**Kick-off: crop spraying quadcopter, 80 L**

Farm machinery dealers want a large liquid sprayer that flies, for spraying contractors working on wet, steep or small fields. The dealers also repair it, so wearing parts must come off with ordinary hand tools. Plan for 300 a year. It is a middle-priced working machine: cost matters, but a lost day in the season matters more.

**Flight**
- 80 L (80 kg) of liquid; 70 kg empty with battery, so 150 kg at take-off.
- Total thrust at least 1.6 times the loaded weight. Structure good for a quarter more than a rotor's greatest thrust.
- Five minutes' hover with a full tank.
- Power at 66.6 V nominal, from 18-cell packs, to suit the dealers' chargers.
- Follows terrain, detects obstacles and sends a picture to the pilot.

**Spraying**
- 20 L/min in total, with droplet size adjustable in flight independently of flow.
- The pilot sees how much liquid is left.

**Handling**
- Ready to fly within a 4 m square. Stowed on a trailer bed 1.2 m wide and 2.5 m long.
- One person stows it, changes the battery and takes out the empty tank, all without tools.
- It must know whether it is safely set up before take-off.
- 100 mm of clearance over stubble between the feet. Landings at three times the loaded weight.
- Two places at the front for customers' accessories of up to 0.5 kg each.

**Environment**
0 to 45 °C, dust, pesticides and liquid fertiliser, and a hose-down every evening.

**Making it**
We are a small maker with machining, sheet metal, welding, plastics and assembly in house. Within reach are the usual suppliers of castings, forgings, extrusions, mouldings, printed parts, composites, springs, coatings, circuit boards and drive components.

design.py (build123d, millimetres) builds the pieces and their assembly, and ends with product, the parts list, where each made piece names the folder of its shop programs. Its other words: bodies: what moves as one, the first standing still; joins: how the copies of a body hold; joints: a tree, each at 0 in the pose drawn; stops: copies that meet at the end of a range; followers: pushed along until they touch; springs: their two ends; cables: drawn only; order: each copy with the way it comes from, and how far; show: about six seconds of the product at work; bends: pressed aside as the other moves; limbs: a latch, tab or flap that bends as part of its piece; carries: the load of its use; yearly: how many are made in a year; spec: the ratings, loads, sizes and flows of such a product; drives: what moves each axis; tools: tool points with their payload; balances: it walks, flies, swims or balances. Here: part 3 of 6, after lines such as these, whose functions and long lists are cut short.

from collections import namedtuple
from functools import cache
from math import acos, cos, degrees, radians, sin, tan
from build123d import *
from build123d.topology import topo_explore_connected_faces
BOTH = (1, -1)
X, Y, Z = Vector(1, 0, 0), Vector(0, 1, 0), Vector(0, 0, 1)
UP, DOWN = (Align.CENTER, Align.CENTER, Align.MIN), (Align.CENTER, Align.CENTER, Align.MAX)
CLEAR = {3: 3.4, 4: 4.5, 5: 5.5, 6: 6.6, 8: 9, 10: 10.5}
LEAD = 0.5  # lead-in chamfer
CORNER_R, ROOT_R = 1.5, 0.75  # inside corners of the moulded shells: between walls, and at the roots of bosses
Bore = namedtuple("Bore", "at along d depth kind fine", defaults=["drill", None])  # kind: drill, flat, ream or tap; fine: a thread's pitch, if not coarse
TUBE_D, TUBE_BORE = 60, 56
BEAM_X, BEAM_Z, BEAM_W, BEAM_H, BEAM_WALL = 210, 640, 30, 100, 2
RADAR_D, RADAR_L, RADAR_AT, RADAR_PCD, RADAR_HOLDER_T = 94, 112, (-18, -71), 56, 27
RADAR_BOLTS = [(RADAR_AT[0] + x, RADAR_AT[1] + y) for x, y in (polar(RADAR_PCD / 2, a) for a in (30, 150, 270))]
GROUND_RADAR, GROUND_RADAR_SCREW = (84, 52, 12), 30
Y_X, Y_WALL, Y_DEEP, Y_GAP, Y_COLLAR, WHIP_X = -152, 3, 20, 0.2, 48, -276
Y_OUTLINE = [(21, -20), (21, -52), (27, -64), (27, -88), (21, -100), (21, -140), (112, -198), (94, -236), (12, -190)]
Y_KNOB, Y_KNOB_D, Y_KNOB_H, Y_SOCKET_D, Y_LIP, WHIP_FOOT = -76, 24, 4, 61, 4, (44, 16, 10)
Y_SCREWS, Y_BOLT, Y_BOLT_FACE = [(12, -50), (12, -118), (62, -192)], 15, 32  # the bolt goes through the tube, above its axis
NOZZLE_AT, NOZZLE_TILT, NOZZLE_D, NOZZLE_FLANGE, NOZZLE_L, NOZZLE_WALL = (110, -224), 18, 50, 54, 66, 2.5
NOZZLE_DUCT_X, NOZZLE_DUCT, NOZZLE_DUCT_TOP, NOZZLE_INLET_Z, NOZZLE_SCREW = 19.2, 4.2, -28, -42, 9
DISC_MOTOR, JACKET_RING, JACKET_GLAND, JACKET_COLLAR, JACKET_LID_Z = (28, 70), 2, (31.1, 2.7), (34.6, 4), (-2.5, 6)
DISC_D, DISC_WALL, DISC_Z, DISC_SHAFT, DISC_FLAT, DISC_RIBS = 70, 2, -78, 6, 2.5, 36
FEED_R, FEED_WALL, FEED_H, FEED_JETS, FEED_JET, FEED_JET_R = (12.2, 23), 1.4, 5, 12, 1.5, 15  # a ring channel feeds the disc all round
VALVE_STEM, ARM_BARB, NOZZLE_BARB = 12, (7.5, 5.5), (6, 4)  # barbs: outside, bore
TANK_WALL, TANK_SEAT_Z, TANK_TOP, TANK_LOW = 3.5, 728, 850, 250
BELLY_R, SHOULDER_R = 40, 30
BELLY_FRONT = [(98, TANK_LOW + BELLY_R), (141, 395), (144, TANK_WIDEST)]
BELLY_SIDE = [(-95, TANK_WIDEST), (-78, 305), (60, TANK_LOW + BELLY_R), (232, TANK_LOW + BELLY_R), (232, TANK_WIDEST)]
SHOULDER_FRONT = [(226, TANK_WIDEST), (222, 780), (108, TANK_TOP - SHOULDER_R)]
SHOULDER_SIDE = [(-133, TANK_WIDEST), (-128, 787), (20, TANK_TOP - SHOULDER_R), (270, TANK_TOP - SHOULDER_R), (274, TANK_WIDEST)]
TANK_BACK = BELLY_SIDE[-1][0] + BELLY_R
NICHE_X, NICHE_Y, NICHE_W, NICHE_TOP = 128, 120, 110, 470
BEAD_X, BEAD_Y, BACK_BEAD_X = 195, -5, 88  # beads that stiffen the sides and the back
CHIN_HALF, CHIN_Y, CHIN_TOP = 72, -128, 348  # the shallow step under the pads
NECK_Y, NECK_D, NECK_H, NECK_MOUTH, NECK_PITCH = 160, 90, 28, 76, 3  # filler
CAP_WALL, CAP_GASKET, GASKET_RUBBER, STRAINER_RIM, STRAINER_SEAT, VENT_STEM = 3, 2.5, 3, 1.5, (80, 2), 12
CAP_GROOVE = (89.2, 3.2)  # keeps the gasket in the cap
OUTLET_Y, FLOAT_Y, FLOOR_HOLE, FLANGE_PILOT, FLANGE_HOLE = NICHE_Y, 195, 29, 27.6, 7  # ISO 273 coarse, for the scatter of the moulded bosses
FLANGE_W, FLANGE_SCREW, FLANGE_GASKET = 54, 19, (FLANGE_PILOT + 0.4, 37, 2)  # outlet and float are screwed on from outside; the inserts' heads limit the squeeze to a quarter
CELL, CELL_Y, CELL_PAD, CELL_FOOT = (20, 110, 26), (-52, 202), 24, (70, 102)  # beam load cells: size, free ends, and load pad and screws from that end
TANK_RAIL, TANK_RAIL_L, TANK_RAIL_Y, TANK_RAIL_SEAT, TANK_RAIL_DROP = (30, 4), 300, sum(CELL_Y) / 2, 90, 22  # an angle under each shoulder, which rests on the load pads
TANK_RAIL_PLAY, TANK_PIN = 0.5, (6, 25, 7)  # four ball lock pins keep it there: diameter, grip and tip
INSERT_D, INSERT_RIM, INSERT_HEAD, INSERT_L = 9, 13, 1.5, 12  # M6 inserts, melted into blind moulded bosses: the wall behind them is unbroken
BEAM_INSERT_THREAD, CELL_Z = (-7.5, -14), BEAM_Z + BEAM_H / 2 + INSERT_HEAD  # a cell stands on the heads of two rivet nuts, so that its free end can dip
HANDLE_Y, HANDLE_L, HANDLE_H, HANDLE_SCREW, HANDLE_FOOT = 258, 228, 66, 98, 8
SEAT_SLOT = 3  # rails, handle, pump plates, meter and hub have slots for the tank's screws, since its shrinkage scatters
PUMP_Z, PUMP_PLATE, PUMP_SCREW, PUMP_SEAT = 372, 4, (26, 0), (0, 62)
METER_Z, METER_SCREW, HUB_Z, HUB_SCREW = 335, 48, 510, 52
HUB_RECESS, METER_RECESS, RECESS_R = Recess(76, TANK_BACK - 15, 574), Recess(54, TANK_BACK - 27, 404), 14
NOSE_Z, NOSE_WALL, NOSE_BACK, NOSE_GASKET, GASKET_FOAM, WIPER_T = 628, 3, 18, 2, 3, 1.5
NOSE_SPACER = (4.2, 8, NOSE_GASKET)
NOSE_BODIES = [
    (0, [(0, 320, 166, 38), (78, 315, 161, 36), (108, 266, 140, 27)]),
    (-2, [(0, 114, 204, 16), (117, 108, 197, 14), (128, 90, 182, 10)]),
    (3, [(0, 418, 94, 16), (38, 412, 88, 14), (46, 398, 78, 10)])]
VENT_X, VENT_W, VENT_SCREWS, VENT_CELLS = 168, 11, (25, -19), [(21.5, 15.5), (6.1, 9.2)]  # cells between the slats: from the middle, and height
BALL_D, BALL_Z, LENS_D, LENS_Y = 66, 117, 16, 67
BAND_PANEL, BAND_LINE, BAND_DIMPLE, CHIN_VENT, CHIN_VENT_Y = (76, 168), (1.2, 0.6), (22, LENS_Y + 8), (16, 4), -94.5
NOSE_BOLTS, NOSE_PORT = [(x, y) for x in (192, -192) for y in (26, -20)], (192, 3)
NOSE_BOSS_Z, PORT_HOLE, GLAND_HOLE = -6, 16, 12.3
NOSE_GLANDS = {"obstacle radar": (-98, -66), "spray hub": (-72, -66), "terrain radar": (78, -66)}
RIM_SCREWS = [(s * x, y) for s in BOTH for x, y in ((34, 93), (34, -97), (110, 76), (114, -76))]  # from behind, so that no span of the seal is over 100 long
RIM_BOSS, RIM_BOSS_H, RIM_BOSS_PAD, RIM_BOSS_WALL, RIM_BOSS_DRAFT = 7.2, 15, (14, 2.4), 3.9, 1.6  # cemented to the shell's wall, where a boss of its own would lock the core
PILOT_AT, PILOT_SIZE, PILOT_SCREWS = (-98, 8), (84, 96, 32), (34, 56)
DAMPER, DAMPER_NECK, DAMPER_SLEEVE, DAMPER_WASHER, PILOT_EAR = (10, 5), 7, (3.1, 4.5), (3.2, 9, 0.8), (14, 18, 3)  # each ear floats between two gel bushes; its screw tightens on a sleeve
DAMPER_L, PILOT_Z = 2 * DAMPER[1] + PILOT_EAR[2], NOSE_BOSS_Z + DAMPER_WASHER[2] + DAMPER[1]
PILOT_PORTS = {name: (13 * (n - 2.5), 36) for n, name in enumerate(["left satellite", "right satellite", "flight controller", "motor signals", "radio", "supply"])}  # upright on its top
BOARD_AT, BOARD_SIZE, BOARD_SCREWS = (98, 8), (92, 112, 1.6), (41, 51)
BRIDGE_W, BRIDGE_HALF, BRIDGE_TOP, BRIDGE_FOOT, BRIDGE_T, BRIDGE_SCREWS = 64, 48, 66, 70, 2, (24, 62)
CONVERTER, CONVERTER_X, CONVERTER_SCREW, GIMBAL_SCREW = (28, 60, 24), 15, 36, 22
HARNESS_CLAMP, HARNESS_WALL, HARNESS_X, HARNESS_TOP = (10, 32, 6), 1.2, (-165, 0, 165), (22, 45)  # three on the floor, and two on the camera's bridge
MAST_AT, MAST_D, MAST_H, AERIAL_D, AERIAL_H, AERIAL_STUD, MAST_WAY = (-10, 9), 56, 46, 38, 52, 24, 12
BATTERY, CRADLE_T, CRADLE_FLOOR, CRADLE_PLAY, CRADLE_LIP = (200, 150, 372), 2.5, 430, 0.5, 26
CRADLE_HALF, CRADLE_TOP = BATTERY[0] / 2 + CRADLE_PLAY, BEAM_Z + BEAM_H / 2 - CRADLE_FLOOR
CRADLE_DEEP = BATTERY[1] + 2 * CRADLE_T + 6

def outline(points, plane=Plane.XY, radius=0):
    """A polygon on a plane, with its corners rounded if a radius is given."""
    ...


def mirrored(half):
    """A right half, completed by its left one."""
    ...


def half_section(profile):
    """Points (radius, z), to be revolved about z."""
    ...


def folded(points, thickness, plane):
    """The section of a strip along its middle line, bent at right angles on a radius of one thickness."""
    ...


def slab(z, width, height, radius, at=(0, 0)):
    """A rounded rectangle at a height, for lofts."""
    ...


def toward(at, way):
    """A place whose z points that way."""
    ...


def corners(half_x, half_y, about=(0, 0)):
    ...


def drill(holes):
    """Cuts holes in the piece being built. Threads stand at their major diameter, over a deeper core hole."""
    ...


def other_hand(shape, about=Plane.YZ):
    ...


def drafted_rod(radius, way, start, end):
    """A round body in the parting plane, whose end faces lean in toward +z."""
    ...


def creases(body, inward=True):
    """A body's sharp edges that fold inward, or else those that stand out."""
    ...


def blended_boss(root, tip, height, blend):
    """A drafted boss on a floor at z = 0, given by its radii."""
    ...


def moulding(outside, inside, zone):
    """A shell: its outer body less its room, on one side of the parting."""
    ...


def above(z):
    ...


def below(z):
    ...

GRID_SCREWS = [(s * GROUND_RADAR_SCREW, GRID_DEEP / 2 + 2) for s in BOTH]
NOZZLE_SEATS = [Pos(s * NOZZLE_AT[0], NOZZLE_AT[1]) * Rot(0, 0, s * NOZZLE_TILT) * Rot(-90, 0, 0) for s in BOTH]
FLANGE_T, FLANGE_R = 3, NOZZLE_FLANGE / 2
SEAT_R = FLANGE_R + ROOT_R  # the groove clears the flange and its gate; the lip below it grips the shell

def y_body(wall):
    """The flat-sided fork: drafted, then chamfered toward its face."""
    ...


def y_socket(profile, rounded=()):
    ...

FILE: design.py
@cache
def y_outside():
    r = Y_SOCKET_D / 2
    with BuildPart() as holder:
        add(y_body(0))
        add(drafted_rod(TUBE_D / 2 + Y_WALL + 0.5, X, -Y_COLLAR / 2, Y_COLLAR / 2))
        fillet(creases(holder.part).filter_by(lambda e: e.center().Z > -1), CORNER_R)
        with Locations(*NOZZLE_SEATS):
            add(y_socket([(0, -Y_LIP), (r - 2, 0.4 - Y_LIP), (r, -2), (r, 8), (r - 5, 20), (r - 14, 25), (0, 26)]))
        with Locations((0, Y_KNOB, Y_DEEP)):
            add(blended_boss(Y_KNOB_D / 2, Y_KNOB_D / 2 - 1, Y_KNOB_H, ROOT_R))
        with Locations((0, Y_BOLT, Y_BOLT_FACE)):
            Cone(5.5, 5, 12, align=DOWN)
            fillet(holder.edges(Select.NEW), LEAD)
            Cone(CLEAR[4] / 2, CLEAR[4] / 2 + 0.2, 12, align=DOWN, mode=Mode.SUBTRACT)
        with Locations(*[(x, y, 3.2) for x, y in Y_SCREWS]):  # wells for the screws
            Cone(3.8, 4.2, Y_DEEP, align=UP, mode=Mode.SUBTRACT)
            Cone(1.9, 2, 4, align=DOWN, mode=Mode.SUBTRACT)
    return holder.part


@cache
def y_inside():
    grip, lip, groove = NOZZLE_D / 2, NOZZLE_D / 2 + 0.2, [(SEAT_R, 0), (SEAT_R, FLANGE_T)]
    with BuildPart() as room:
        add(y_body(Y_WALL))
        with Locations((0, Y_KNOB, Y_DEEP - Y_WALL)):
            Cone(Y_KNOB_D / 2 - Y_WALL, Y_KNOB_D / 2 - Y_WALL - 1, Y_KNOB_H, align=UP)
        fillet(room.edges().group_by(Axis.Z)[-1], CORNER_R)
        with Locations(toward((0, 0, 0), X)):
            Cylinder(TUBE_D / 2, Y_COLLAR + 10)
        with Locations(*NOZZLE_SEATS):
            add(y_socket([(0, -2 * Y_LIP), (grip - 2 * Y_LIP / (NOZZLE_L - 1), -2 * Y_LIP), (grip, 0), *groove, (lip, FLANGE_T), (lip, 12), (grip - 2, 18), (grip - 9.5, 22), (0, 23)], groove))
        with Locations(toward((0, Y_OUTLINE[-1][1], 0), Y)):
            Cylinder(VALVE_STEM / 2, 10)
        for side, root, tip in ((1, 6.3, 5.9), (-1, 4, 3.6)):  # bosses round the wells, and for the screws of the other half
            with Locations(*[toward((side * x, y, Y_DEEP - Y_WALL), -Z) for x, y in Y_SCREWS]):
                add(blended_boss(root, tip, Y_DEEP, CORNER_R), mode=Mode.SUBTRACT)
        with Locations(*[(-x, y, -3) for x, y in Y_SCREWS]):
            Cone(1.5, 1.35, Y_DEEP - 1, align=UP)
    return room.part


def make_y_holder_half():
    return moulding(y_outside(), y_inside(), above(Y_GAP))


NOZZLE_FLOOR = NOZZLE_WALL - NOZZLE_L
NOZZLE_HOLES = [Bore((-NOZZLE_D / 2, 0, NOZZLE_INLET_Z), X, NOZZLE_BARB[0], NOZZLE_WALL + 2)]


@cache
def nozzle_outside():
    r = NOZZLE_D / 2
    with BuildPart() as shell:
        revolve(half_section([(0, -NOZZLE_L), (r - 2, -NOZZLE_L), (r - 1, 1 - NOZZLE_L), (r, 0), (FLANGE_R, 0), (FLANGE_R, FLANGE_T + 2), (0, FLANGE_T + 2)]), Axis.Z)
        with Locations((NOZZLE_DUCT_X, 0, -NOZZLE_L)):  # the duct that lets the liquid down into the feed ring
            Cone(NOZZLE_DUCT / 2 + 0.3, NOZZLE_DUCT / 2, NOZZLE_L + NOZZLE_DUCT_TOP, align=UP, mode=Mode.SUBTRACT)
        with Locations((0, 0, -NOZZLE_L)):
            Cylinder(5, NOZZLE_WALL + 1, align=UP, mode=Mode.SUBTRACT)
            with Locations((0, NOZZLE_SCREW), (0, -NOZZLE_SCREW)):
                Cylinder(CLEAR[3] / 2, NOZZLE_WALL + 1, align=UP, mode=Mode.SUBTRACT)
    return shell.part


@cache
def nozzle_inside():
    r = NOZZLE_D / 2 - NOZZLE_WALL
    with BuildPart() as room:
        revolve(half_section([(0, NOZZLE_FLOOR), (r - 2, NOZZLE_FLOOR), (r - 1, NOZZLE_FLOOR + 1), (r + 0.1, FLANGE_T + 4), (0, FLANGE_T + 4)]), Axis.Z)
        with BuildSketch(Plane.XY.offset(NOZZLE_FLOOR)):
            with Locations((NOZZLE_DUCT_X + 5, 0)):
                SlotCenterToCenter(10, NOZZLE_DUCT + 3.4)
        extrude(amount=NOZZLE_DUCT_TOP - NOZZLE_FLOOR, taper=0.6, mode=Mode.SUBTRACT)
        with Locations((0, 0, NOZZLE_FLOOR)):  # the collar round the lower O-ring
            Cone(JACKET_COLLAR[0] / 2 + 0.1, JACKET_COLLAR[0] / 2, JACKET_COLLAR[1], align=UP, mode=Mode.SUBTRACT)
            Cone(JACKET_GLAND[0] / 2 - 0.02, JACKET_GLAND[0] / 2 + 0.03, JACKET_COLLAR[1], align=UP)
    return room.part


def make_nozzle_shell():
    with BuildPart() as shell:
        add(moulding(nozzle_outside(), nozzle_inside(), below(FLANGE_T)))
        drill(NOZZLE_HOLES)
    return shell.part


LID_BORE, LID_SPIGOT, LID_GROOVE_Z = DISC_MOTOR[0] / 2 + 0.15, NOZZLE_D / 2 - NOZZLE_WALL - 0.2, 0
JACKET_LID_PROFILE = [(LID_BORE, JACKET_LID_Z[0]), (LID_SPIGOT - LEAD, JACKET_LID_Z[0]), (LID_SPIGOT, JACKET_LID_Z[0] + LEAD), (LID_SPIGOT, FLANGE_T), (NOZZLE_D / 2, FLANGE_T),
                      (NOZZLE_D / 2, JACKET_LID_Z[1]), (LID_BORE + LEAD, JACKET_LID_Z[1]), (LID_BORE, JACKET_LID_Z[1] - LEAD)]


def make_jacket_lid():
    """Spin-welded on the shell's flange; the motor is pushed in through its O-ring."""
    with BuildPart() as lid:
        revolve(half_section(JACKET_LID_PROFILE), Axis.Z)
        with Locations((0, 0, LID_GROOVE_Z)):
            Cylinder(JACKET_GLAND[0] / 2, JACKET_GLAND[1], align=UP, mode=Mode.SUBTRACT)
    return lid.part


def make_jacket_ring():
    with BuildPart() as ring:
        Torus((DISC_MOTOR[0] + JACKET_RING) / 2 - 0.2, JACKET_RING / 2)
    return ring.part


def feed_ring_outside():
    inner, outer = FEED_R
    with BuildPart() as body:
        revolve(half_section([(inner, 0), (outer, 0), (outer - 0.1, -FEED_H), (inner + 0.1, -FEED_H)]), Axis.Z)
        with Locations((0, 0, -FEED_H)):
            with PolarLocations(FEED_JET_R, FEED_JETS, 180 / FEED_JETS):
                Cylinder(FEED_JET / 2, FEED_WALL, align=UP, mode=Mode.SUBTRACT)
    return body.part


def feed_ring_inside():
    inner, outer, floor = FEED_R[0] + FEED_WALL, FEED_R[1] - FEED_WALL, FEED_WALL - FEED_H
    with BuildPart() as channel:
        revolve(half_section([(inner, 0), (outer, 0), (outer - 0.1, floor), (inner + 0.1, floor)]), Axis.Z)
    return channel.part


def make_feed_ring():
    """Welded under the shell; z = 0 on the seam."""
    return moulding(feed_ring_outside(), feed_ring_inside(), below(0))


DISC_RISE, DISC_HUB = 6, 9


@cache
def disc_blank():
    """A shallow dish with a hub and fine ribs, which take the liquid from the jets to the rim."""
    r = DISC_D / 2
    with BuildPart() as disc:
        revolve(half_section([(0, 0), (16, 0), (r, DISC_RISE), (r - 0.1, DISC_RISE + DISC_WALL), (15.7, DISC_WALL), (5.2, DISC_WALL), (5, DISC_HUB), (0, DISC_HUB)]), Axis.Z)
        with BuildPart(mode=Mode.PRIVATE) as rib:
            extrude(outline([(12.5, 1.4), (16, 1.4), (r - 0.6, DISC_RISE + 0.8), (r - 0.8, DISC_RISE + DISC_WALL + 0.8), (15.7, 3.4), (12.7, 3.4)], Plane.XZ), 0.5, both=True)
        with PolarLocations(0, DISC_RIBS):
            add(rib.part)
    return disc.part


def d_shaft(length, play=0, draft=0):
    with BuildPart() as shaft:
        with BuildSketch():
            Circle(DISC_SHAFT / 2 + play)
            split(bisect_by=Plane.YZ.offset(DISC_FLAT + play), keep=Keep.BOTTOM)
        extrude(amount=length, taper=-draft)
    return shaft.part


def make_spray_disc():
    with BuildPart() as disc:
        add(disc_blank())
        Cylinder(CLEAR[3] / 2, DISC_WALL, align=UP, mode=Mode.SUBTRACT)
        with Locations((0, 0, DISC_WALL)):
            add(d_shaft(DISC_HUB, 0.05, 0.6), mode=Mode.SUBTRACT)
    return disc.part


DISC_TIP = DISC_Z + DISC_WALL - NOZZLE_FLOOR


def make_disc_motor():
    with BuildPart() as motor:
        Cylinder(DISC_MOTOR[0] / 2, DISC_MOTOR[1], align=UP)
        chamfer(motor.edges().group_by(Axis.Z)[0], LEAD)
        Cylinder(4.9, NOZZLE_WALL, align=DOWN)
        with Locations((0, 0, 7)):
            Cylinder(8.3, DISC_MOTOR[1] - 24, align=UP, mode=Mode.SUBTRACT)
        Cylinder(DISC_SHAFT / 2 + 0.02, 16, mode=Mode.SUBTRACT)
        drill([Bore((0, s * NOZZLE_SCREW, 0), Z, 3, 5, "flat") for s in BOTH])
    return motor.part


def make_disc_motor_rotor():
    with BuildPart() as rotor:
        with Locations((0, 0, DISC_TIP)):
            add(d_shaft(DISC_HUB))
        with Locations((0, 0, DISC_TIP + DISC_HUB)):
            Cylinder(DISC_SHAFT / 2, 20, align=UP)
        with Locations((0, 0, 7.05)):
            Cylinder(8, DISC_MOTOR[1] - 24.1, align=UP)
        drill([Bore((0, 0, DISC_TIP), Z, 3, 8, "flat")])
    return rotor.part


def make_nozzle_elbow():
    """Barbed elbow; z = 0 on the shell, the barb toward +x."""
    r, bore = (d / 2 for d in NOZZLE_BARB)
    with BuildPart() as elbow:
        Cylinder(r, 3, align=DOWN)
        Cylinder(4.5, 11, align=UP)
        with Locations(toward((0, 0, 6), X)):
            Cylinder(r, 14, align=UP)
            Cylinder(bore, 14, align=UP, mode=Mode.SUBTRACT)
        with Locations((0, 0, -3)):
            Cylinder(bore, 12, align=UP, mode=Mode.SUBTRACT)
    return elbow.part


def make_check_valve():
    """Diaphragm check valve with two outlets; z = 0 under the fork."""
    with BuildPart() as valve:
        Cylinder(ARM_BARB[0] / 2, 16, align=UP)
        with Locations((0, 0, 3.4)):
            Cylinder(VALVE_STEM / 2 + 2, 2, align=UP)
        with Locations((0, 0, -0.1)):
            Cylinder(9, 18, align=DOWN)
            Cylinder(VALVE_STEM / 2, 4, align=UP)
        with Locations(toward((0, 0, -12), X)):
            Cylinder(NOZZLE_BARB[0] / 2, 36)
            Cylinder(NOZZLE_BARB[1] / 2, 36, mode=Mode.SUBTRACT)
        with Locations((0, 0, -15)):
            Cylinder(ARM_BARB[1] / 2, 32, align=UP, mode=Mode.SUBTRACT)
    return valve.part


def make_whip_antenna():
    with BuildPart() as whip:
        revolve(half_section([(0, 6), (3.2, 6), (4.6, 2.5), (4, 2.5), (4, 0), (6, 0), (6, -14), (4.5, -18), (3.5, -110), (2, -113), (0, -113)]), Axis.Z)
        extrude(slab(0, *WHIP_FOOT[:2], 4), -WHIP_FOOT[2], taper=6)
    return whip.part


# ---------------------------------------------------------------- tank
def rounded_body(front, side, radius):
    """The faceted body with these two outlines, grown by a radius."""
    with BuildPart() as body:
        extrude(outline(front, Plane.XZ), 600, both=True)
        extrude(outline(side, Plane.YZ), 600, both=True, mode=Mode.INTERSECT)
        offset(amount=radius, kind=Kind.ARC)
    return body.part


@cache
def tank_body(wall):
    """The tank's skin, or with a wall the room inside it."""
    with BuildPart() as body:
        add(rounded_body(mirrored(BELLY_FRONT), BELLY_SIDE, BELLY_R - wall))
        add(rounded_body(mirrored(SHOULDER_FRONT), SHOULDER_SIDE, SHOULDER_R - wall))
        fillet(body.edges(Select.NEW), 5 + wall)
        for half, y, top in (HUB_RECESS, METER_RECESS):
            add(rounded_body(mirrored([(half + 2, 200), (half, top)]), [(y + RECESS_R, 200), (y + 80, 200), (y + 80, top), (y + RECESS_R, top)], RECESS_R + wall), mode=Mode.SUBTRACT)
            fillet(body.edges(Select.NEW), 8 - wall)
        for s in BOTH:
            add(rounded_body([(s * 46, 378), (s * 122, 378), (s * 124, 640), (s * 44, 640)], [(-110, 378), (-70, 378), (-70, 640), (-112, 640)], 14 - wall))  # raised pads in front
            add(rounded_body([(s * (NICHE_X + 15), 200), (s * 260, 200), (s * 260, NICHE_TOP + 60), (s * (NICHE_X + 15), NICHE_TOP - 15)],
                             [(NICHE_Y - NICHE_W / 2 + 10, 200), (NICHE_Y + NICHE_W / 2 - 10, 200), (NICHE_Y + NICHE_W / 2 - 16, 600), (NICHE_Y - NICHE_W / 2 + 16, 600)], 15 + wall), mode=Mode.SUBTRACT)
            fillet(body.edges(Select.NEW), 8 - wall)
            add(rounded_body([(s * (BEAD_X - 4), 200), (s * 260, 200), (s * 260, 680), (s * BEAD_X, 680)], [(BEAD_Y - 14, 0), (BEAD_Y + 14, 0), (BEAD_Y + 4, 900), (BEAD_Y - 4, 900)], 16 + wall), mode=Mode.SUBTRACT)
            add(rounded_body([(s * (BACK_BEAD_X + x), z) for x, z in mirrored([(4, 200), (2, 690)])],
                             [(TANK_BACK + 4, 200), (TANK_BACK + 60, 200), (TANK_BACK + 60, 690), (TANK_BACK + 7, 690)], 14 + wall), mode=Mode.SUBTRACT)
        add(rounded_body(mirrored([(CHIN_HALF + 4, 200), (CHIN_HALF, CHIN_TOP)]), [(-200, 200), (CHIN_Y + 6, 200), (CHIN_Y, CHIN_TOP), (-200, CHIN_TOP)], 12 + wall), mode=Mode.SUBTRACT)
    return body.part


SEATS = [((x, y, TANK_SEAT_Z), Z) for x, y in corners(BEAM_X, TANK_RAIL_SEAT, (0, TANK_RAIL_Y))]
FLOOR_SEATS = [((x, y, TANK_LOW), Z) for middle in (OUTLET_Y, FLOAT_Y) for x, y in corners(FLANGE_SCREW, FLANGE_SCREW, (0, middle))]
HANDLE_SEATS = [((s * HANDLE_SCREW, HANDLE_Y, TANK_TOP), -Z) for s in BOTH]
PUMP_SEATS = [((s * NICHE_X, NICHE_Y + PUMP_SEAT[0], PUMP_Z + t * PUMP_SEAT[1]), -s * X) for s in BOTH for t in BOTH]
BACK_SEATS = [(at, -Y) for s in BOTH for at in ((s * METER_SCREW, METER_RECESS.y, METER_Z), (0, HUB_RECESS.y, HUB_Z + s * HUB_SCREW))]
TANK_SEATS = SEATS + FLOOR_SEATS + HANDLE_SEATS + PUMP_SEATS + BACK_SEATS
TANK_POCKETS = [toward(at, way) for at, way in TANK_SEATS]
TANK_HOLES = [Bore((0, y, TANK_LOW), Z, FLOOR_HOLE, TANK_WALL + 2) for y in (OUTLET_Y, FLOAT_Y)]
NECK_TOP = TANK_TOP + NECK_H

TANK_MOUTH = Bore((0, NECK_Y, TANK_TOP), -Z, NECK_MOUTH, TANK_WALL + 2, "flat")


def domed(radius):
    """Half the section of an insert's pocket, or of the wall over it; z = 0 on the tank's skin, and +z inward."""
    with BuildSketch(Plane.XZ) as section:
        with Locations((0, INSERT_L)):
            Circle(radius)
            Rectangle(2 * radius, INSERT_L, align=(Align.CENTER, Align.MAX))
        split(bisect_by=Plane.YZ)
    return section.sketch


def tank_pocket():
    with BuildPart() as pocket:
        revolve(domed(INSERT_D / 2), Axis.Z)
    return pocket.part


def tank_boss():
    """The wall where it has grown over a pin of the mould, a little thinner than elsewhere."""
    radius = INSERT_D / 2 + TANK_WALL - 0.2
    with BuildPart() as boss:
        revolve(domed(radius), Axis.Z)
        revolve(half_section([(0, 0), (radius + 1, 0), (radius + 1, TANK_WALL), (radius, TANK_WALL + 1.5), (0, TANK_WALL + 1.5)]), Axis.Z)
        split(bisect_by=Plane.XY.offset(TANK_WALL / 2))
    return boss.part


def make_tank():
    with BuildPart() as tank:
        add(tank_body(0))
        add(tank_body(TANK_WALL), mode=Mode.SUBTRACT)
        with Locations(*TANK_POCKETS):
            add(tank_boss())
            add(tank_pocket(), mode=Mode.SUBTRACT)
        drill([TANK_MOUTH, *TANK_HOLES])
    return tank.part


NECK_FLANGE, CAP_SKIRT, CAP_RUN_OUT, CAP_CORE = 3, 20, 1.5 * NECK_PITCH, NECK_D - 1.1 * NECK_PITCH
NECK_PROFILE = [(NECK_MOUTH / 2, 0), (NECK_D / 2 + 8, 0), (NECK_D / 2 + 8, NECK_FLANGE), (NECK_D / 2, NECK_FLANGE), (NECK_D / 2, NECK_H - 4.5), (NECK_D / 2 - 2, NECK_H - 2.5), (NECK_D / 2 - 2, NECK_H),
                (STRAINER_SEAT[0] / 2, NECK_H), (STRAINER_SEAT[0] / 2, NECK_H - STRAINER_SEAT[1]), (NECK_MOUTH / 2, NECK_H - STRAINER_SEAT[1])]


def make_filler_neck():
    """M90 x 3; its flange is hot-plate welded over the tank's mouth."""
    with BuildPart() as neck:
        revolve(half_section(NECK_PROFILE), Axis.Z)
    return neck.part


@cache
def tank_cap_outside():
    """z = 0 on its gasket."""
    r = NECK_D / 2 + CAP_WALL
    with BuildPart() as cap:
        revolve(half_section([(0, -CAP_SKIRT - 1), (r + 0.4, -CAP_SKIRT - 1), (r, CAP_WALL - 2), (r - 2, CAP_WALL), (0, CAP_WALL)]), Axis.Z)
        with BuildSketch(Plane.XY.offset(-CAP_SKIRT - 1)):  # ribs to grip it by
            with PolarLocations(r + 0.8, 16):
                Rectangle(5, 3)
        extrude(amount=CAP_SKIRT, taper=1)
        Cylinder(VENT_STEM / 2, 2 * CAP_WALL, mode=Mode.SUBTRACT)
    return cap.part


def tank_cap_inside():
    with BuildPart() as room:
        Cone(CAP_CORE / 2 + 0.2, CAP_CORE / 2, CAP_SKIRT + 2, align=DOWN)
    return room.part


def make_tank_cap():
    with BuildPart() as cap:
        add(moulding(tank_cap_outside(), tank_cap_inside(), above(-CAP_SKIRT)))
        with Locations((0, 0, -CAP_RUN_OUT)):  # M90 x 3
            Cylinder(NECK_D / 2, CAP_SKIRT, align=DOWN, mode=Mode.SUBTRACT)
        Cylinder(CAP_GROOVE[0] / 2, CAP_GROOVE[1], align=DOWN, mode=Mode.SUBTRACT)
    return cap.part


def make_cap_gasket():
    with BuildPart() as gasket:
        with BuildSketch():
            Circle(CAP_GROOVE[0] / 2 - 0.3)
            Circle(NECK_MOUTH / 2, mode=Mode.SUBTRACT)
        extrude(amount=GASKET_RUBBER)
    return gasket.part


def make_strainer():
    r, rim = NECK_MOUTH / 2 - 0.2, STRAINER_SEAT[0] / 2 - 0.2
    with BuildPart() as basket:
        revolve(half_section([(0, -90), (r - 12, -90), (r, -8), (r, 0), (rim, 0), (rim, STRAINER_RIM), (r - 1, STRAINER_RIM), (r - 1, -8), (r - 13, -89), (0, -89)]), Axis.Z)
        with Locations((0, 0, -90)):
            with GridLocations(8, 40, 5, 1):
                Box(3, 40, 4, mode=Mode.SUBTRACT)
    return basket.part


def make_cap_vent():
    with BuildPart() as vent:
        revolve(half_section([(1.5, -8), (VENT_STEM / 2 - 1, -8), (VENT_STEM / 2 + 0.8, -CAP_WALL), (VENT_STEM / 2, -CAP_WALL), (VENT_STEM / 2, 0), (11, 0), (10, 3), (1.5, 4)]), Axis.Z)
    return vent.part


def make_tank_insert():
    """z = 0 on the tank's skin, its head outside, so that a screw clamps on metal alone."""
    with BuildPart() as insert:
        revolve(half_section([(3, INSERT_HEAD), (INSERT_RIM / 2, INSERT_HEAD), (INSERT_RIM / 2, 0), (INSERT_D / 2, 0), (INSERT_D / 2, -INSERT_L), (3, -INSERT_L)]), Axis.Z)
    return insert.part


def make_beam_insert():
    """Open rivet nut; z = 0 on the beam."""
    start, end = BEAM_INSERT_THREAD
    with BuildPart() as insert:
        revolve(half_section([(3.6, INSERT_HEAD), (INSERT_RIM / 2, INSERT_HEAD), (INSERT_RIM / 2, 0), (INSERT_D / 2, 0), (INSERT_D / 2, end), (3, end), (3, start), (3.6, start)]), Axis.Z)
    return insert.part


TANK_RAIL_OUT = CELL[0] / 2 + TANK_RAIL_PLAY + TANK_RAIL[1]
TANK_RAIL_SLOTS = [(INSERT_RIM + 1, INSERT_HEAD), (CLEAR[6], TANK_RAIL[1] + 1)]  # width, depth
TANK_RAIL_SIDE_HOLES = [Bore((0, s * (CELL_Y[1] - TANK_RAIL_Y - CELL_PAD / 2), TANK_RAIL_DROP), X, TANK_PIN[0] + 1, TANK_RAIL[1] + 1) for s in BOTH]  # loose, so that the pads bear the weight


def seat_slots(half, width=CLEAR[6], plane=Plane.XY):
    """Two slots in line along x, for a pair of the tank's screws."""
    with BuildSketch(plane) as slots:
        with Locations(*mirrored([(half, 0)])):
            SlotCenterToCenter(SEAT_SLOT, width)
    return slots.sketch


def make_tank_rail():
    """The tank lies on z = 0, with the heads of its inserts in the recesses; the other leg is pinned to the sides of two load cells."""
    leg, wall = TANK_RAIL
    with BuildPart() as rail:
        extrude(outline([(0, 0), (leg, 0), (leg, wall), (wall, wall), (wall, leg), (0, leg)], Plane.XZ), TANK_RAIL_L / 2, both=True)
        for width, depth in TANK_RAIL_SLOTS:
            extrude(seat_slots(TANK_RAIL_SEAT, width, Plane((TANK_RAIL_OUT, 0, 0), Y, Z)), depth, mode=Mode.SUBTRACT)
        drill(TANK_RAIL_SIDE_HOLES)
    return rail.part


def make_tank_handle():
    half = HANDLE_L / 2
    with BuildPart() as handle:
        extrude(outline([(half, 0), (half - 4, 18), (half - 26, HANDLE_H), (26 - half, HANDLE_H), (4 - half, 18), (-half, 0),
                         (30 - half, 0), (38 - half, HANDLE_H - 14), (half - 38, HANDLE_H - 14), (half - 30, 0)], Plane.XZ), 12, both=True)
        for z, radius in ((HANDLE_H, 36), (HANDLE_H - 14, 22)):
            fillet(handle.edges().filter_by(Axis.Y).filter_by_position(Axis.Z, z - 1, z + 1), radius)
        fillet(handle.edges().filter_by(lambda edge: abs(edge.center().Y) > 11 and edge.center().Z > 1), 4)
        for d, z in ((11, HANDLE_FOOT), (CLEAR[6], 0)):
            extrude(seat_slots(HANDLE_SCREW, d, Plane.XY.offset(z)), HANDLE_H, mode=Mode.SUBTRACT)
    return handle.part


CELL_PIN_Z = TANK_SEAT_Z - TANK_RAIL_DROP - CELL_Z


def make_load_cell():
    """y runs from its free end. No screw passes the gauged part, so none preloads it."""
    w, _, h = CELL
    with BuildPart() as cell:
        Box(*CELL, align=(Align.CENTER, Align.MIN, Align.MIN))
        Box(w, CELL_PAD, TANK_SEAT_Z - TANK_RAIL[1] - CELL_Z, align=(Align.CENTER, Align.MIN, Align.MIN))
        chamfer(cell.edges().group_by(Axis.Z)[-1].filter_by(Axis.Y), 3)  # leads the rail in
        with BuildSketch(Plane.YZ):
            with Locations(((CELL_PAD + CELL_FOOT[0]) / 2, h / 2)):
                Rectangle(16, 8)
                with GridLocations(18, 1, 2, 1):
                    Circle(8)
        extrude(amount=w, both=True, mode=Mode.SUBTRACT)
        drill([Bore((w / 2, CELL_PAD / 2, CELL_PIN_Z), -X, TANK_PIN[0] + 0.1, w, "flat"), *[Bore((0, y, h), -Z, CLEAR[6], h, "flat") for y in CELL_FOOT]])
    return cell.part


def make_tank_pin():
    d, grip, tip = TANK_PIN
    with BuildPart() as pin:
        revolve(half_section([(0, -grip - tip), (d / 2 - 1, -grip - tip), (d / 2, 1 - grip - tip), (d / 2, 0), (5, 0), (5, 2), (9, 3), (9, 14), (8, 15), (3, 15), (3, 18), (0, 18)]), Axis.Z)
        with Locations(*[(s * (d / 2 - 0.6), 0, -grip - 1.1) for s in BOTH]):
            Sphere(1.1)
    return pin.part


VALVE_Z, VALVE_BALL, VALVE_BORE, VALVE_SPINDLE, VALVE_LEVER = -19, 22, 14, (8, 30), (12, 4, 40)  # the stop valve above the filter
OUTLET_DROP, HOSE_D, HOSE_BORE, DELIVERY_D, DELIVERY_BORE, BARB = 40, 20, 15, 14, 10, 13
FITTING_Z = TANK_LOW - INSERT_HEAD


def spigot(d, bore, length):
    """From its tip along z, with a bead that the hose and its clip can't slip over."""
    r = d / 2
    with BuildPart() as part:
        revolve(half_section([(bore / 2, 0), (r - 0.4, 0), (r + 0.5, 2), (r, 2.5), (r, length), (bore / 2, length)]), Axis.Z)
    return part.part


def floor_flange():
    """With a pilot for the gasket and the tank's hole; z = 0 on the heads of the inserts."""
    with BuildPart() as flange:
        extrude(slab(0, FLANGE_W, FLANGE_W, 8), -PUMP_PLATE)
        Cylinder(FLANGE_PILOT / 2, INSERT_HEAD + TANK_WALL, align=UP)
        chamfer(flange.edges().group_by(Axis.Z)[-1], LEAD)
        drill([Bore((x, y, 0), -Z, FLANGE_HOLE, PUMP_PLATE, "flat") for x, y in corners(FLANGE_SCREW, FLANGE_SCREW)])
    return flange.part


def make_flange_gasket():
    return ring(*FLANGE_GASKET)


def valve_ball(play=0):
    """With its spindle, which points ahead."""
    with BuildPart() as ball:
        Sphere(VALVE_BALL / 2 + play, rotation=(90, 0, 0))
        Cylinder(VALVE_SPINDLE[0] / 2 + play, VALVE_SPINDLE[1], rotation=(90, 0, 0), align=UP)
    return ball.part


def make_tank_outlet():
    """Flanged tee with a stop valve, and a filter in the bowl that screws off below. With the bowl off, the valve drains the tank."""
    bowl = OUTLET_DROP + 13
    with BuildPart() as outlet:
        add(floor_flange())
        Cylinder(15, bowl, align=DOWN)
        with Locations((0, 0, -bowl)):
            Cone(15, 18, 36, align=DOWN)
        with Locations(*[toward((s * 40, 0, -OUTLET_DROP), -s * X) for s in BOTH]):
            add(spigot(HOSE_BORE, 12, 32))
        with Locations((0, 0, VALVE_Z)):
            Cylinder(VALVE_SPINDLE[0] / 2 + 3, VALVE_SPINDLE[1] - 1, rotation=(90, 0, 0), align=UP)
            add(valve_ball(0.03), mode=Mode.SUBTRACT)
        drill([Bore((-40, 0, -OUTLET_DROP), X, 12, 80, "flat"), Bore((0, 0, -bowl - 32), Z, 18, 52, "flat"), Bore((0, 0, -bowl), Z, VALVE_BORE, 80, "flat")])
    return outlet.part


def make_outlet_valve():
    """Open while its lever hangs down; z = 0 in the middle of the ball."""
    w, t, length = VALVE_LEVER
    with BuildPart() as valve:
        add(valve_ball())
        with BuildSketch(Plane.XZ.offset(VALVE_SPINDLE[1])):
            with Locations((0, (w - length) / 2)):
                SlotOverall(length, w, rotation=90)
        extrude(amount=t)
        Cylinder(VALVE_BORE / 2, VALVE_BALL, mode=Mode.SUBTRACT)
    return valve.part


def make_level_float():
    """Its float passes through the tank's hole."""
    with BuildPart() as switch:
        add(floor_flange())
        revolve(half_section([(0, -14), (5, -14), (5, 0), (4, 0), (4, 19), (13, 19), (13, 45), (4, 45), (4, 60), (0, 60)]), Axis.Z)
    return switch.part


PUMP_AXIS, PUMP_PORT_Z, PUMP_IN, PUMP_OUT, PUMP_VANES = 31, -50, -12, 15, 8
PUMP_X = NICHE_X + INSERT_HEAD + PUMP_PLATE + PUMP_AXIS


def make_pump_plate():
    with BuildPart() as plate:
        with BuildSketch():
            add(outline(mirrored([(12, -PUMP_SEAT[1] - 10), (PUMP_SCREW[0] + 9, -16), (PUMP_SCREW[0] + 9, 16), (12, PUMP_SEAT[1] + 10)]), radius=5))
            add(seat_slots(PUMP_SEAT[1]), rotation=90, mode=Mode.SUBTRACT)
        extrude(amount=PUMP_PLATE)
        drill(PUMP_PLATE_HOLES)
    return plate.part


PUMP_PLATE_HOLES = [Bore((s * PUMP_SCREW[0], PUMP_SCREW[1], PUMP_PLATE), -Z, 4, PUMP_PLATE + 2, "tap") for s in BOTH]


def make_pump():
    """Motor above, pump head below, both ports down; its foot lies toward -x. It displaces, so it draws air and primes itself, and its pressure doesn't hang on its speed."""
    with BuildPart() as pump:
        with Locations((0, 0, 6)):
            Cylinder(25, 62, align=UP)
        extrude(slab(-36, 52, 60, 10), 28)
        Cylinder(19, 20)
        with Locations((2 - PUMP_AXIS, 0, 0)):
            Box(4, 66, 16)
        with Locations((8 - PUMP_AXIS, 0, 0)):
            Box(14, 30, 16)
        for x, d, bore in ((PUMP_IN, HOSE_BORE, 12), (PUMP_OUT, DELIVERY_BORE, 7)):
            with Locations((x, 0, PUMP_PORT_Z)):
                add(spigot(d, bore, 16))
                Cylinder(bore / 2, 22, align=UP, mode=Mode.SUBTRACT)
        add(pump_rotor(0.3), mode=Mode.SUBTRACT)
        drill([Bore((-PUMP_AXIS, s * PUMP_SCREW[0], 0), X, CLEAR[4], 4, "flat") for s in BOTH])
    return pump.part


def pump_rotor(play):
    with BuildPart() as rotor:
        revolve(half_section([(0, -30 - play), (21 + play, -30 - play), (21 + play, -14 + play), (4 + play / 10, -14 + play), (4 + play / 10, 16 - play / 10), (14 + play, 16 - play / 10),
                              (14 + play, 56 + play / 10), (0, 56 + play / 10)]), Axis.Z)
    return rotor.part


def make_pump_rotor():
    with BuildPart() as rotor:
        add(pump_rotor(0))
        with BuildSketch(Plane.XY.offset(-30)):
            Circle(22)
            Circle(9, mode=Mode.SUBTRACT)
            with PolarLocations(15, PUMP_VANES, 180 / PUMP_VANES):
                Rectangle(16, 2.5, mode=Mode.SUBTRACT)
        extrude(amount=16, mode=Mode.SUBTRACT)
    return rotor.part


def hose(points, radius, d, bore):
    with BuildPart() as hose:
        with BuildLine() as way:
            FilletPolyline(*points, radius=radius)
        with BuildSketch(Plane(way.wire() @ 0, z_dir=way.wire() % 0)):
            Circle(d / 2)
            Circle(bore / 2, mode=Mode.SUBTRACT)
        sweep(path=way.wire())
    return hose.part


def make_suction_hose():
    """From the outlet's barb out and up to a pump; it lies in the plane y = 0."""
    x, low = PUMP_X + PUMP_IN, FITTING_Z - OUTLET_DROP
    return hose([(24, 0, low), (x, 0, low), (x, 0, PUMP_Z + PUMP_PORT_Z + BARB)], 60, HOSE_D, HOSE_BORE)


def make_right_delivery_hose():
    """From a pump round the tank's back and up into the flow meter."""
    x, y, low = PUMP_X + PUMP_OUT, METER_RECESS.y + INSERT_HEAD + METER_PORT[1], TANK_LOW + 2
    return hose([(x, NICHE_Y, PUMP_Z + PUMP_PORT_Z + BARB), (x, NICHE_Y, low), (x - 12, y, low), (METER_PORT[0], y, low), (METER_PORT[0], y, METER_Z - METER_PORT[2] + BARB - 2)], 42, DELIVERY_D, DELIVERY_BORE)


def make_left_delivery_hose():
    return other_hand(make_right_delivery_hose())


def ear_clip(d):
    with BuildPart() as clip:
        add(ring(d, d + 1.6, 7))
        with Locations((0, d / 2 + 2, 0)):
            Box(6, 3.5, 7, align=UP)
    return clip.part


METER_PORT, COUPLING_D, COUPLING_L = (20, 18, 36), 16, 24


def make_flow_meter():
    """Two channels, upright; z = 0 on its seat."""
    with BuildPart() as meter:
        extrude(slab(0, 76, 48, 6), 34)
        extrude(slab(0, 2 * METER_SCREW + 16, 18, 4), 4)
        for (d, bore), end in (((DELIVERY_BORE, 7), -1), (ARM_BARB, 1)):
            with Locations(*[toward((s * METER_PORT[0], end * METER_PORT[2], METER_PORT[1]), -end * Y) for s in BOTH]):
                add(spigot(d, bore, METER_PORT[2]))
                Cylinder(bore / 2, METER_PORT[2], align=UP, mode=Mode.SUBTRACT)
        extrude(seat_slots(METER_SCREW), 4, mode=Mode.SUBTRACT)
    return meter.part


def make_hose_coupling():
    """It latches on the bead of a meter's outlet, and shuts when it is pulled off; z = 0 on that outlet's tip."""
    r, bore = (d / 2 for d in ARM_BARB)
    with BuildPart() as coupling:
        revolve(half_section([(r, -9), (COUPLING_D / 2, -9), (COUPLING_D / 2, 10), (r, 12), (r, COUPLING_L), (bore, COUPLING_L), (bore, 0), (r + 0.6, 0), (r + 0.6, -2.5), (r, -2.5)]), Axis.Z)
    return coupling.part


def make_spray_hub():
    """It stands with x up, so that its sockets look to both sides, clear of the beam."""
    with BuildPart() as hub:
        extrude(slab(0, 84, 70, 8), 22)
        extrude(slab(0, 2 * HUB_SCREW + 16, 18, 4), 4)
        with Locations(*[toward((x, 0, 11), Y) for x in (-30, -10, 10, 30)]):
            Cylinder(6, 86)
        extrude(seat_slots(HUB_SCREW), 4, mode=Mode.SUBTRACT)
    return hub.part


# ---------------------------------------------------------------- nose pod
def nose_body(wall):
    """The pod's three drafted bodies: the main one, the band down its middle and the ears."""
    with BuildPart() as pod:
        for y, rows in NOSE_BODIES:
            back = (-wall, 0, 0), (-0.4 * wall, 0.1, 0), (-wall, 0.45, 0)
            with BuildPart() as body:
                loft([slab(z + dz, w - 2 * wall * (1 - ease), h - 2 * wall * (1 - ease), r - wall * (1 - ease), (0, y)) for (z, w, h, r), (dz, ease, _) in zip(rows, back)], ruled=True)
                fillet(body.edges().filter_by(lambda e: e.bounding_box().size.Z < 0.01 and e.center().Z > 1), 8 - wall)
        fillet(creases(pod.part), CORNER_R + wall / 2)
    return pod.part


def vent_cells():
    with BuildPart() as cells:
        with BuildSketch(Plane.XY.offset(NOSE_WALL)):
            for y, height in VENT_CELLS:
                with Locations(*corners(VENT_X, y, (0, VENT_Y))):
                    RectangleRounded(VENT_W - 1.5, height, 3)
        extrude(amount=47, taper=-1)
        fillet(cells.edges().group_by(Axis.Z)[0], ROOT_R)
    return cells.part


def vent_wall(wall):
    y, height = VENT_CELLS[0]
    with BuildPart() as pocket:
        with BuildSketch(Plane.XY.offset(NOSE_WALL - 2 * wall)):
            with Locations(*[(s * VENT_X, VENT_Y) for s in BOTH]):
                RectangleRounded(VENT_W - 1.5 + 2 * wall, 2 * y + height + 2 * wall, 3 + wall)
        extrude(amount=47 + 2 * wall, taper=-1)
    return pocket.part


VENT_HOLES = [(s * VENT_X, y) for s in BOTH for y in VENT_SCREWS]
VENT_Y, BAND_Y, NOSE_FRONT = NOSE_BODIES[2][0], NOSE_BODIES[1][0], NOSE_BODIES[1][1][-1][0]


def rim_bosses(z):
    """The tray's bosses round the screws of its top and bottom rims, and out into the wall."""
    with BuildSketch(Plane.XY.offset(z)) as bosses:
        with Locations(*[(x, y + 3 * y / abs(y)) for x, y in RIM_SCREWS]):
            SlotCenterToCenter(6, RIM_BOSS, rotation=90)
    return bosses.sketch


@cache
def nose_outside():
    with BuildPart() as pod:
        add(nose_body(0))
        add(vent_cells(), mode=Mode.SUBTRACT)
        with Locations(*VENT_HOLES):
            Cylinder(1.9, NOSE_WALL + 1, align=UP, mode=Mode.SUBTRACT)
        for y, d in ((0, BALL_D + 1), (LENS_Y, LENS_D)):
            with Locations((0, y, NOSE_FRONT)):
                Cylinder(d / 2, NOSE_WALL + 1, align=DOWN, mode=Mode.SUBTRACT)
        with BuildSketch(Plane.XY.offset(NOSE_FRONT)):  # the line round the band's panel, and a dimple on each side of the lens
            with Locations((0, BAND_Y)):
                RectangleRounded(*BAND_PANEL, 8)
                RectangleRounded(*[size - 2 * BAND_LINE[0] for size in BAND_PANEL], 8 - BAND_LINE[0], mode=Mode.SUBTRACT)
            with Locations(*mirrored([BAND_DIMPLE])):
                Circle(1.6)
        extrude(amount=-BAND_LINE[1], mode=Mode.SUBTRACT)
        fillet(pod.edges(Select.LAST).group_by(Axis.Z)[0], LEAD)
        extrude(slab(NOSE_FRONT, *CHIN_VENT, 1.5, (0, CHIN_VENT_Y)), -12, taper=1, mode=Mode.SUBTRACT)
    return pod.part


@cache
def nose_inside():
    with BuildPart() as room:
        add(nose_body(NOSE_WALL))
        add(vent_wall(2.5), mode=Mode.SUBTRACT)
        fillet(room.edges(Select.NEW).group_by(Axis.Z)[-1], CORNER_R)
    return room.part


def make_nose_shell():
    return moulding(nose_outside(), nose_inside(), above(0))


def rim_boss_outside():
    with BuildPart() as boss:
        with BuildSketch():
            Circle(RIM_BOSS / 2)
            with Locations((0, RIM_BOSS_WALL)):
                Rectangle(*RIM_BOSS_PAD, align=(Align.CENTER, Align.MAX))
        extrude(amount=RIM_BOSS_H, taper=RIM_BOSS_DRAFT)
    return boss.part


def rim_boss_inside():
    with BuildPart() as pilot:
        Cone(1.48, 1.34, RIM_BOSS_H, align=UP)
    return pilot.part


def make_rim_boss():
    """Its pad leans with the shell's wall, toward +y."""
    return moulding(rim_boss_outside(), rim_boss_inside(), above(0))


def nose_tray(wall):
    with BuildPart() as tray:
        for y, ((_, w, h, r), *_) in NOSE_BODIES:
            loft([slab(z, w - 2 * wall - slim, h - 2 * wall - slim, r - wall, (0, y)) for z, slim in ((wall - NOSE_BACK, 1.2), (wall, 0))], ruled=True)
        fillet(creases(tray.part), CORNER_R + wall / 2)
    return tray.part


PILOT_HOLES, BOARD_HOLES = corners(*PILOT_SCREWS, PILOT_AT), corners(*BOARD_SCREWS, BOARD_AT)
BRIDGE_HOLES, CONVERTER_HOLES = corners(*BRIDGE_SCREWS), corners(CONVERTER_X, CONVERTER_SCREW)
TRAY_FLOOR = NOSE_WALL - NOSE_BACK


@cache
def nose_back_outside():
    with BuildPart() as tray:
        add(nose_tray(0))
        for places, d in ((NOSE_BOLTS, CLEAR[5]), (NOSE_GLANDS.values(), GLAND_HOLE), (mirrored([NOSE_PORT]), PORT_HOLE)):
            with Locations(*[(x, y, -NOSE_BACK) for x, y in places]):
                Cylinder(d / 2, NOSE_WALL + 1, align=UP, mode=Mode.SUBTRACT)
        with Locations(*[(x, y, -NOSE_BACK) for x, y in RIM_SCREWS]):
            Cone(2.1, 1.9, NOSE_BACK, align=UP, mode=Mode.SUBTRACT)
    return tray.part


@cache
def nose_back_inside():
    with BuildPart() as room:
        add(nose_tray(NOSE_WALL))
        extrude(rim_bosses(0), TRAY_FLOOR - 1, taper=-1, mode=Mode.SUBTRACT)
        fillet(creases(room.part, inward=False).filter_by(lambda e: e.center().Z < -1), CORNER_R)
        for places, top, d, pilot in ((VENT_HOLES, 0, 7.6, 2.8), (PILOT_HOLES + BOARD_HOLES + BRIDGE_HOLES + CONVERTER_HOLES, NOSE_BOSS_Z, 6.4, 2.3)):
            with Locations(*[(x, y, TRAY_FLOOR) for x, y in places]):
                add(blended_boss(d / 2 + 0.3, d / 2, top - TRAY_FLOOR, ROOT_R), mode=Mode.SUBTRACT)
            with Locations(*[(x, y, top) for x, y in places]):
                Cone(pilot / 2 - 0.08, pilot / 2 + 0.04, top - TRAY_FLOOR + 0.5, align=DOWN)
    return room.part


def make_nose_back():
    return moulding(nose_back_outside(), nose_back_inside(), below(0))


def make_nose_gasket():
    """Foam, between the two rims and round the spacers that limit its squeeze to a third."""
    with BuildPart() as gasket:
        with BuildSketch():
            for wall, mode in ((0, Mode.ADD), (5, Mode.SUBTRACT)):
                for y, ((_, w, h, r), *_) in NOSE_BODIES:
                    with Locations((0, y)):
                        RectangleRounded(w - 2 * wall, h - 2 * wall, r - wall, mode=mode)
            with Locations(*[(s * VENT_X, VENT_Y) for s in BOTH]):
                Rectangle(18, NOSE_BODIES[2][1][0][2] - 4)
            with Locations(*RIM_SCREWS):
                Circle(NOSE_SPACER[1] / 2 + 2.5)
            with Locations(*VENT_HOLES, *RIM_SCREWS):
                Circle(NOSE_SPACER[1] / 2 + 0.1, mode=Mode.SUBTRACT)
        extrude(amount=GASKET_FOAM)
    return gasket.part


def make_vent_pad():
    """Pushed into an end cell of a vent, over one of the nose's screws."""
    with BuildPart() as pad:
        extrude(slab(0, VENT_W + 0.4, VENT_CELLS[0][1] + 1.9, 4), 8)
    return pad.part


def make_chin_pad():
    """The pod breathes through it."""
    with BuildPart() as pad:
        extrude(slab(0, CHIN_VENT[0] + 0.4, CHIN_VENT[1] + 0.4, 1.5), 5)
    return pad.part


def make_camera_wiper():
    """A foam ring that closes the gap round the camera's ball."""
    return ring(BALL_D - 2.4, BALL_D + 7, WIPER_T)


BRIDGE_LINE = [(BRIDGE_FOOT, NOSE_BOSS_Z + BRIDGE_T / 2), (BRIDGE_HALF, NOSE_BOSS_Z + BRIDGE_T / 2), (BRIDGE_HALF, BRIDGE_TOP - BRIDGE_T / 2)]
GIMBAL_HOLES = [(0, s * GIMBAL_SCREW) for s in BOTH]


def make_camera_bridge():
    with BuildPart() as bridge:
        extrude(folded(mirrored(BRIDGE_LINE), BRIDGE_T, Plane.YZ), BRIDGE_W / 2, both=True)
        drill([Bore((x, y, NOSE_BOSS_Z), Z, CLEAR[3], BRIDGE_T, "flat") for x, y in BRIDGE_HOLES] + [Bore((x, y, BRIDGE_TOP), -Z, CLEAR[4], BRIDGE_T, "flat") for x, y in GIMBAL_HOLES])
    return bridge.part


def make_camera_yoke():
    """z = 0 on the bridge."""
    axis = BALL_Z + NOSE_GASKET - BRIDGE_TOP
    with BuildPart() as yoke:
        extrude(slab(0, BALL_D + 14, 56, 6), 8)
        with Locations(*[(s * (BALL_D / 2 + 3.6), 0, 0) for s in BOTH]):
            Box(6.8, 22, axis + 6, align=UP)
        drill([Bore((x, y, 0), Z, 4, 8, "flat") for x, y in GIMBAL_HOLES] + [Bore((-BALL_D / 2 - 4, 0, axis), X, 6.05, BALL_D + 8, "flat")])
    return yoke.part


def make_camera_ball():
    with BuildPart() as ball:
        Sphere(BALL_D / 2, rotation=(0, 90, 0))
        Cylinder(3, BALL_D + 7.9, rotation=(0, 90, 0))
        with Locations((0, 0, BALL_D / 2 - 4)):
            Cone(8, 11, 4, align=UP, mode=Mode.SUBTRACT)
    return ball.part


def make_pilot_lens():
    with BuildPart() as lens:
        revolve(half_section([(0, -22), (10, -22), (10, -NOSE_WALL), (LENS_D / 2, -NOSE_WALL), (LENS_D / 2, 1), (5, 2), (0, 2.5)]), Axis.Z)
    return lens.part


def make_flight_controller():
    w, h, t = PILOT_SIZE
    with BuildPart() as unit:
        extrude(slab(0, w, h, 6), t)
        with Locations(*corners(*PILOT_SCREWS)):
            Box(*PILOT_EAR, align=UP)
            Cylinder(DAMPER_NECK / 2, PILOT_EAR[2], align=UP, mode=Mode.SUBTRACT)
        with Locations((0, -12, t)):
            with GridLocations(7, 1, 11, 1):
                Box(4, h - 24, 6, align=DOWN, mode=Mode.SUBTRACT)
        with Locations(*[(x, y, t) for x, y in PILOT_PORTS.values()]):
            Cylinder(4.5, 8, align=UP)
    return unit.part


def make_controller_damper():
    """A gel bush, as its sleeve lets it be squeezed; its neck fills half of the ear's hole."""
    bore, neck, outside, top = DAMPER_SLEEVE[1] / 2, DAMPER_NECK / 2, DAMPER[0] / 2, DAMPER_L / 2
    with BuildPart() as damper:
        revolve(half_section([(bore, 0), (outside, 0), (outside, DAMPER[1]), (neck, DAMPER[1]), (neck, top), (bore, top)]), Axis.Z)
    return damper.part


def make_harness_clamp():
    """A flat loop on an adhesive foot; its sprung lid presses the leads, which run along x."""
    length, width, height = HARNESS_CLAMP
    with BuildPart() as clamp:
        Box(length, width + 2 * HARNESS_WALL, height + 2 * HARNESS_WALL, align=UP)
        with Locations((0, 0, HARNESS_WALL)):
            Box(length, width, height, align=UP, mode=Mode.SUBTRACT)
    return clamp.part


def make_hub_board():
    with BuildPart() as board:
        with BuildSketch():
            Rectangle(*BOARD_SIZE[:2])
            with Locations(*corners(*BOARD_SCREWS)):
                Circle(1.6, mode=Mode.SUBTRACT)
        extrude(amount=BOARD_SIZE[2])
    return board.part


def make_converter():
    with BuildPart() as unit:
        extrude(slab(0, *CONVERTER[:2], 4), CONVERTER[2])
        extrude(slab(0, 16, 2 * CONVERTER_SCREW + 10, 3), 2)
        drill([Bore((0, s * CONVERTER_SCREW, 0), Z, CLEAR[3], 2, "flat") for s in BOTH])
    return unit.part


def make_radio():
    with BuildPart() as unit:
        extrude(slab(0, 56, 44, 4), 16)
    return unit.part


def make_rtk_antenna():
    with BuildPart() as antenna:
        revolve(half_section([(0, -AERIAL_STUD), (6, -AERIAL_STUD), (6, 0), (AERIAL_D / 2, 0), (AERIAL_D / 2, AERIAL_H - 2), (AERIAL_D / 2 - 2, AERIAL_H), (0, AERIAL_H)]), Axis.Z)
    return antenna.part


def make_obstacle_radar():
    with BuildPart() as radar:
        revolve(half_section([(0, 0), (RADAR_D / 2 + 2, 0), (RADAR_D / 2 + 2, 8), (RADAR_D / 2, 10), (RADAR_D / 2 - 1, RADAR_L - 4), (RADAR_D / 2 - 5, RADAR_L), (0, RADAR_L)]), Axis.Z)
        drill([Bore((x - RADAR_AT[0], y - RADAR_AT[1], 0), Z, 4, 9, "flat") for x, y in RADAR_BOLTS])
    return radar.part


def make_terrain_radar():
    with BuildPart() as radar:
        extrude(slab(0, *GROUND_RADAR[:2], 6), -GROUND_RADAR[2])
        drill([Bore((x, 0, 0), -Z, 4, 8, "flat") for x, _ in GRID_SCREWS])
    return radar.part


# ---------------------------------------------------------------- battery: y from the rear beam, z from the cradle's floor
CRADLE_MID = CRADLE_DEEP / 2
FLANGE_FROM, GUIDE_HOLE = 4 * CRADLE_T, 3.8


CRADLE_SIDE_X, FOOT_SCREWS = CRADLE_HALF + CRADLE_T / 2, corners(CRADLE_HALF - 15, 55, (0, CRADLE_MID))
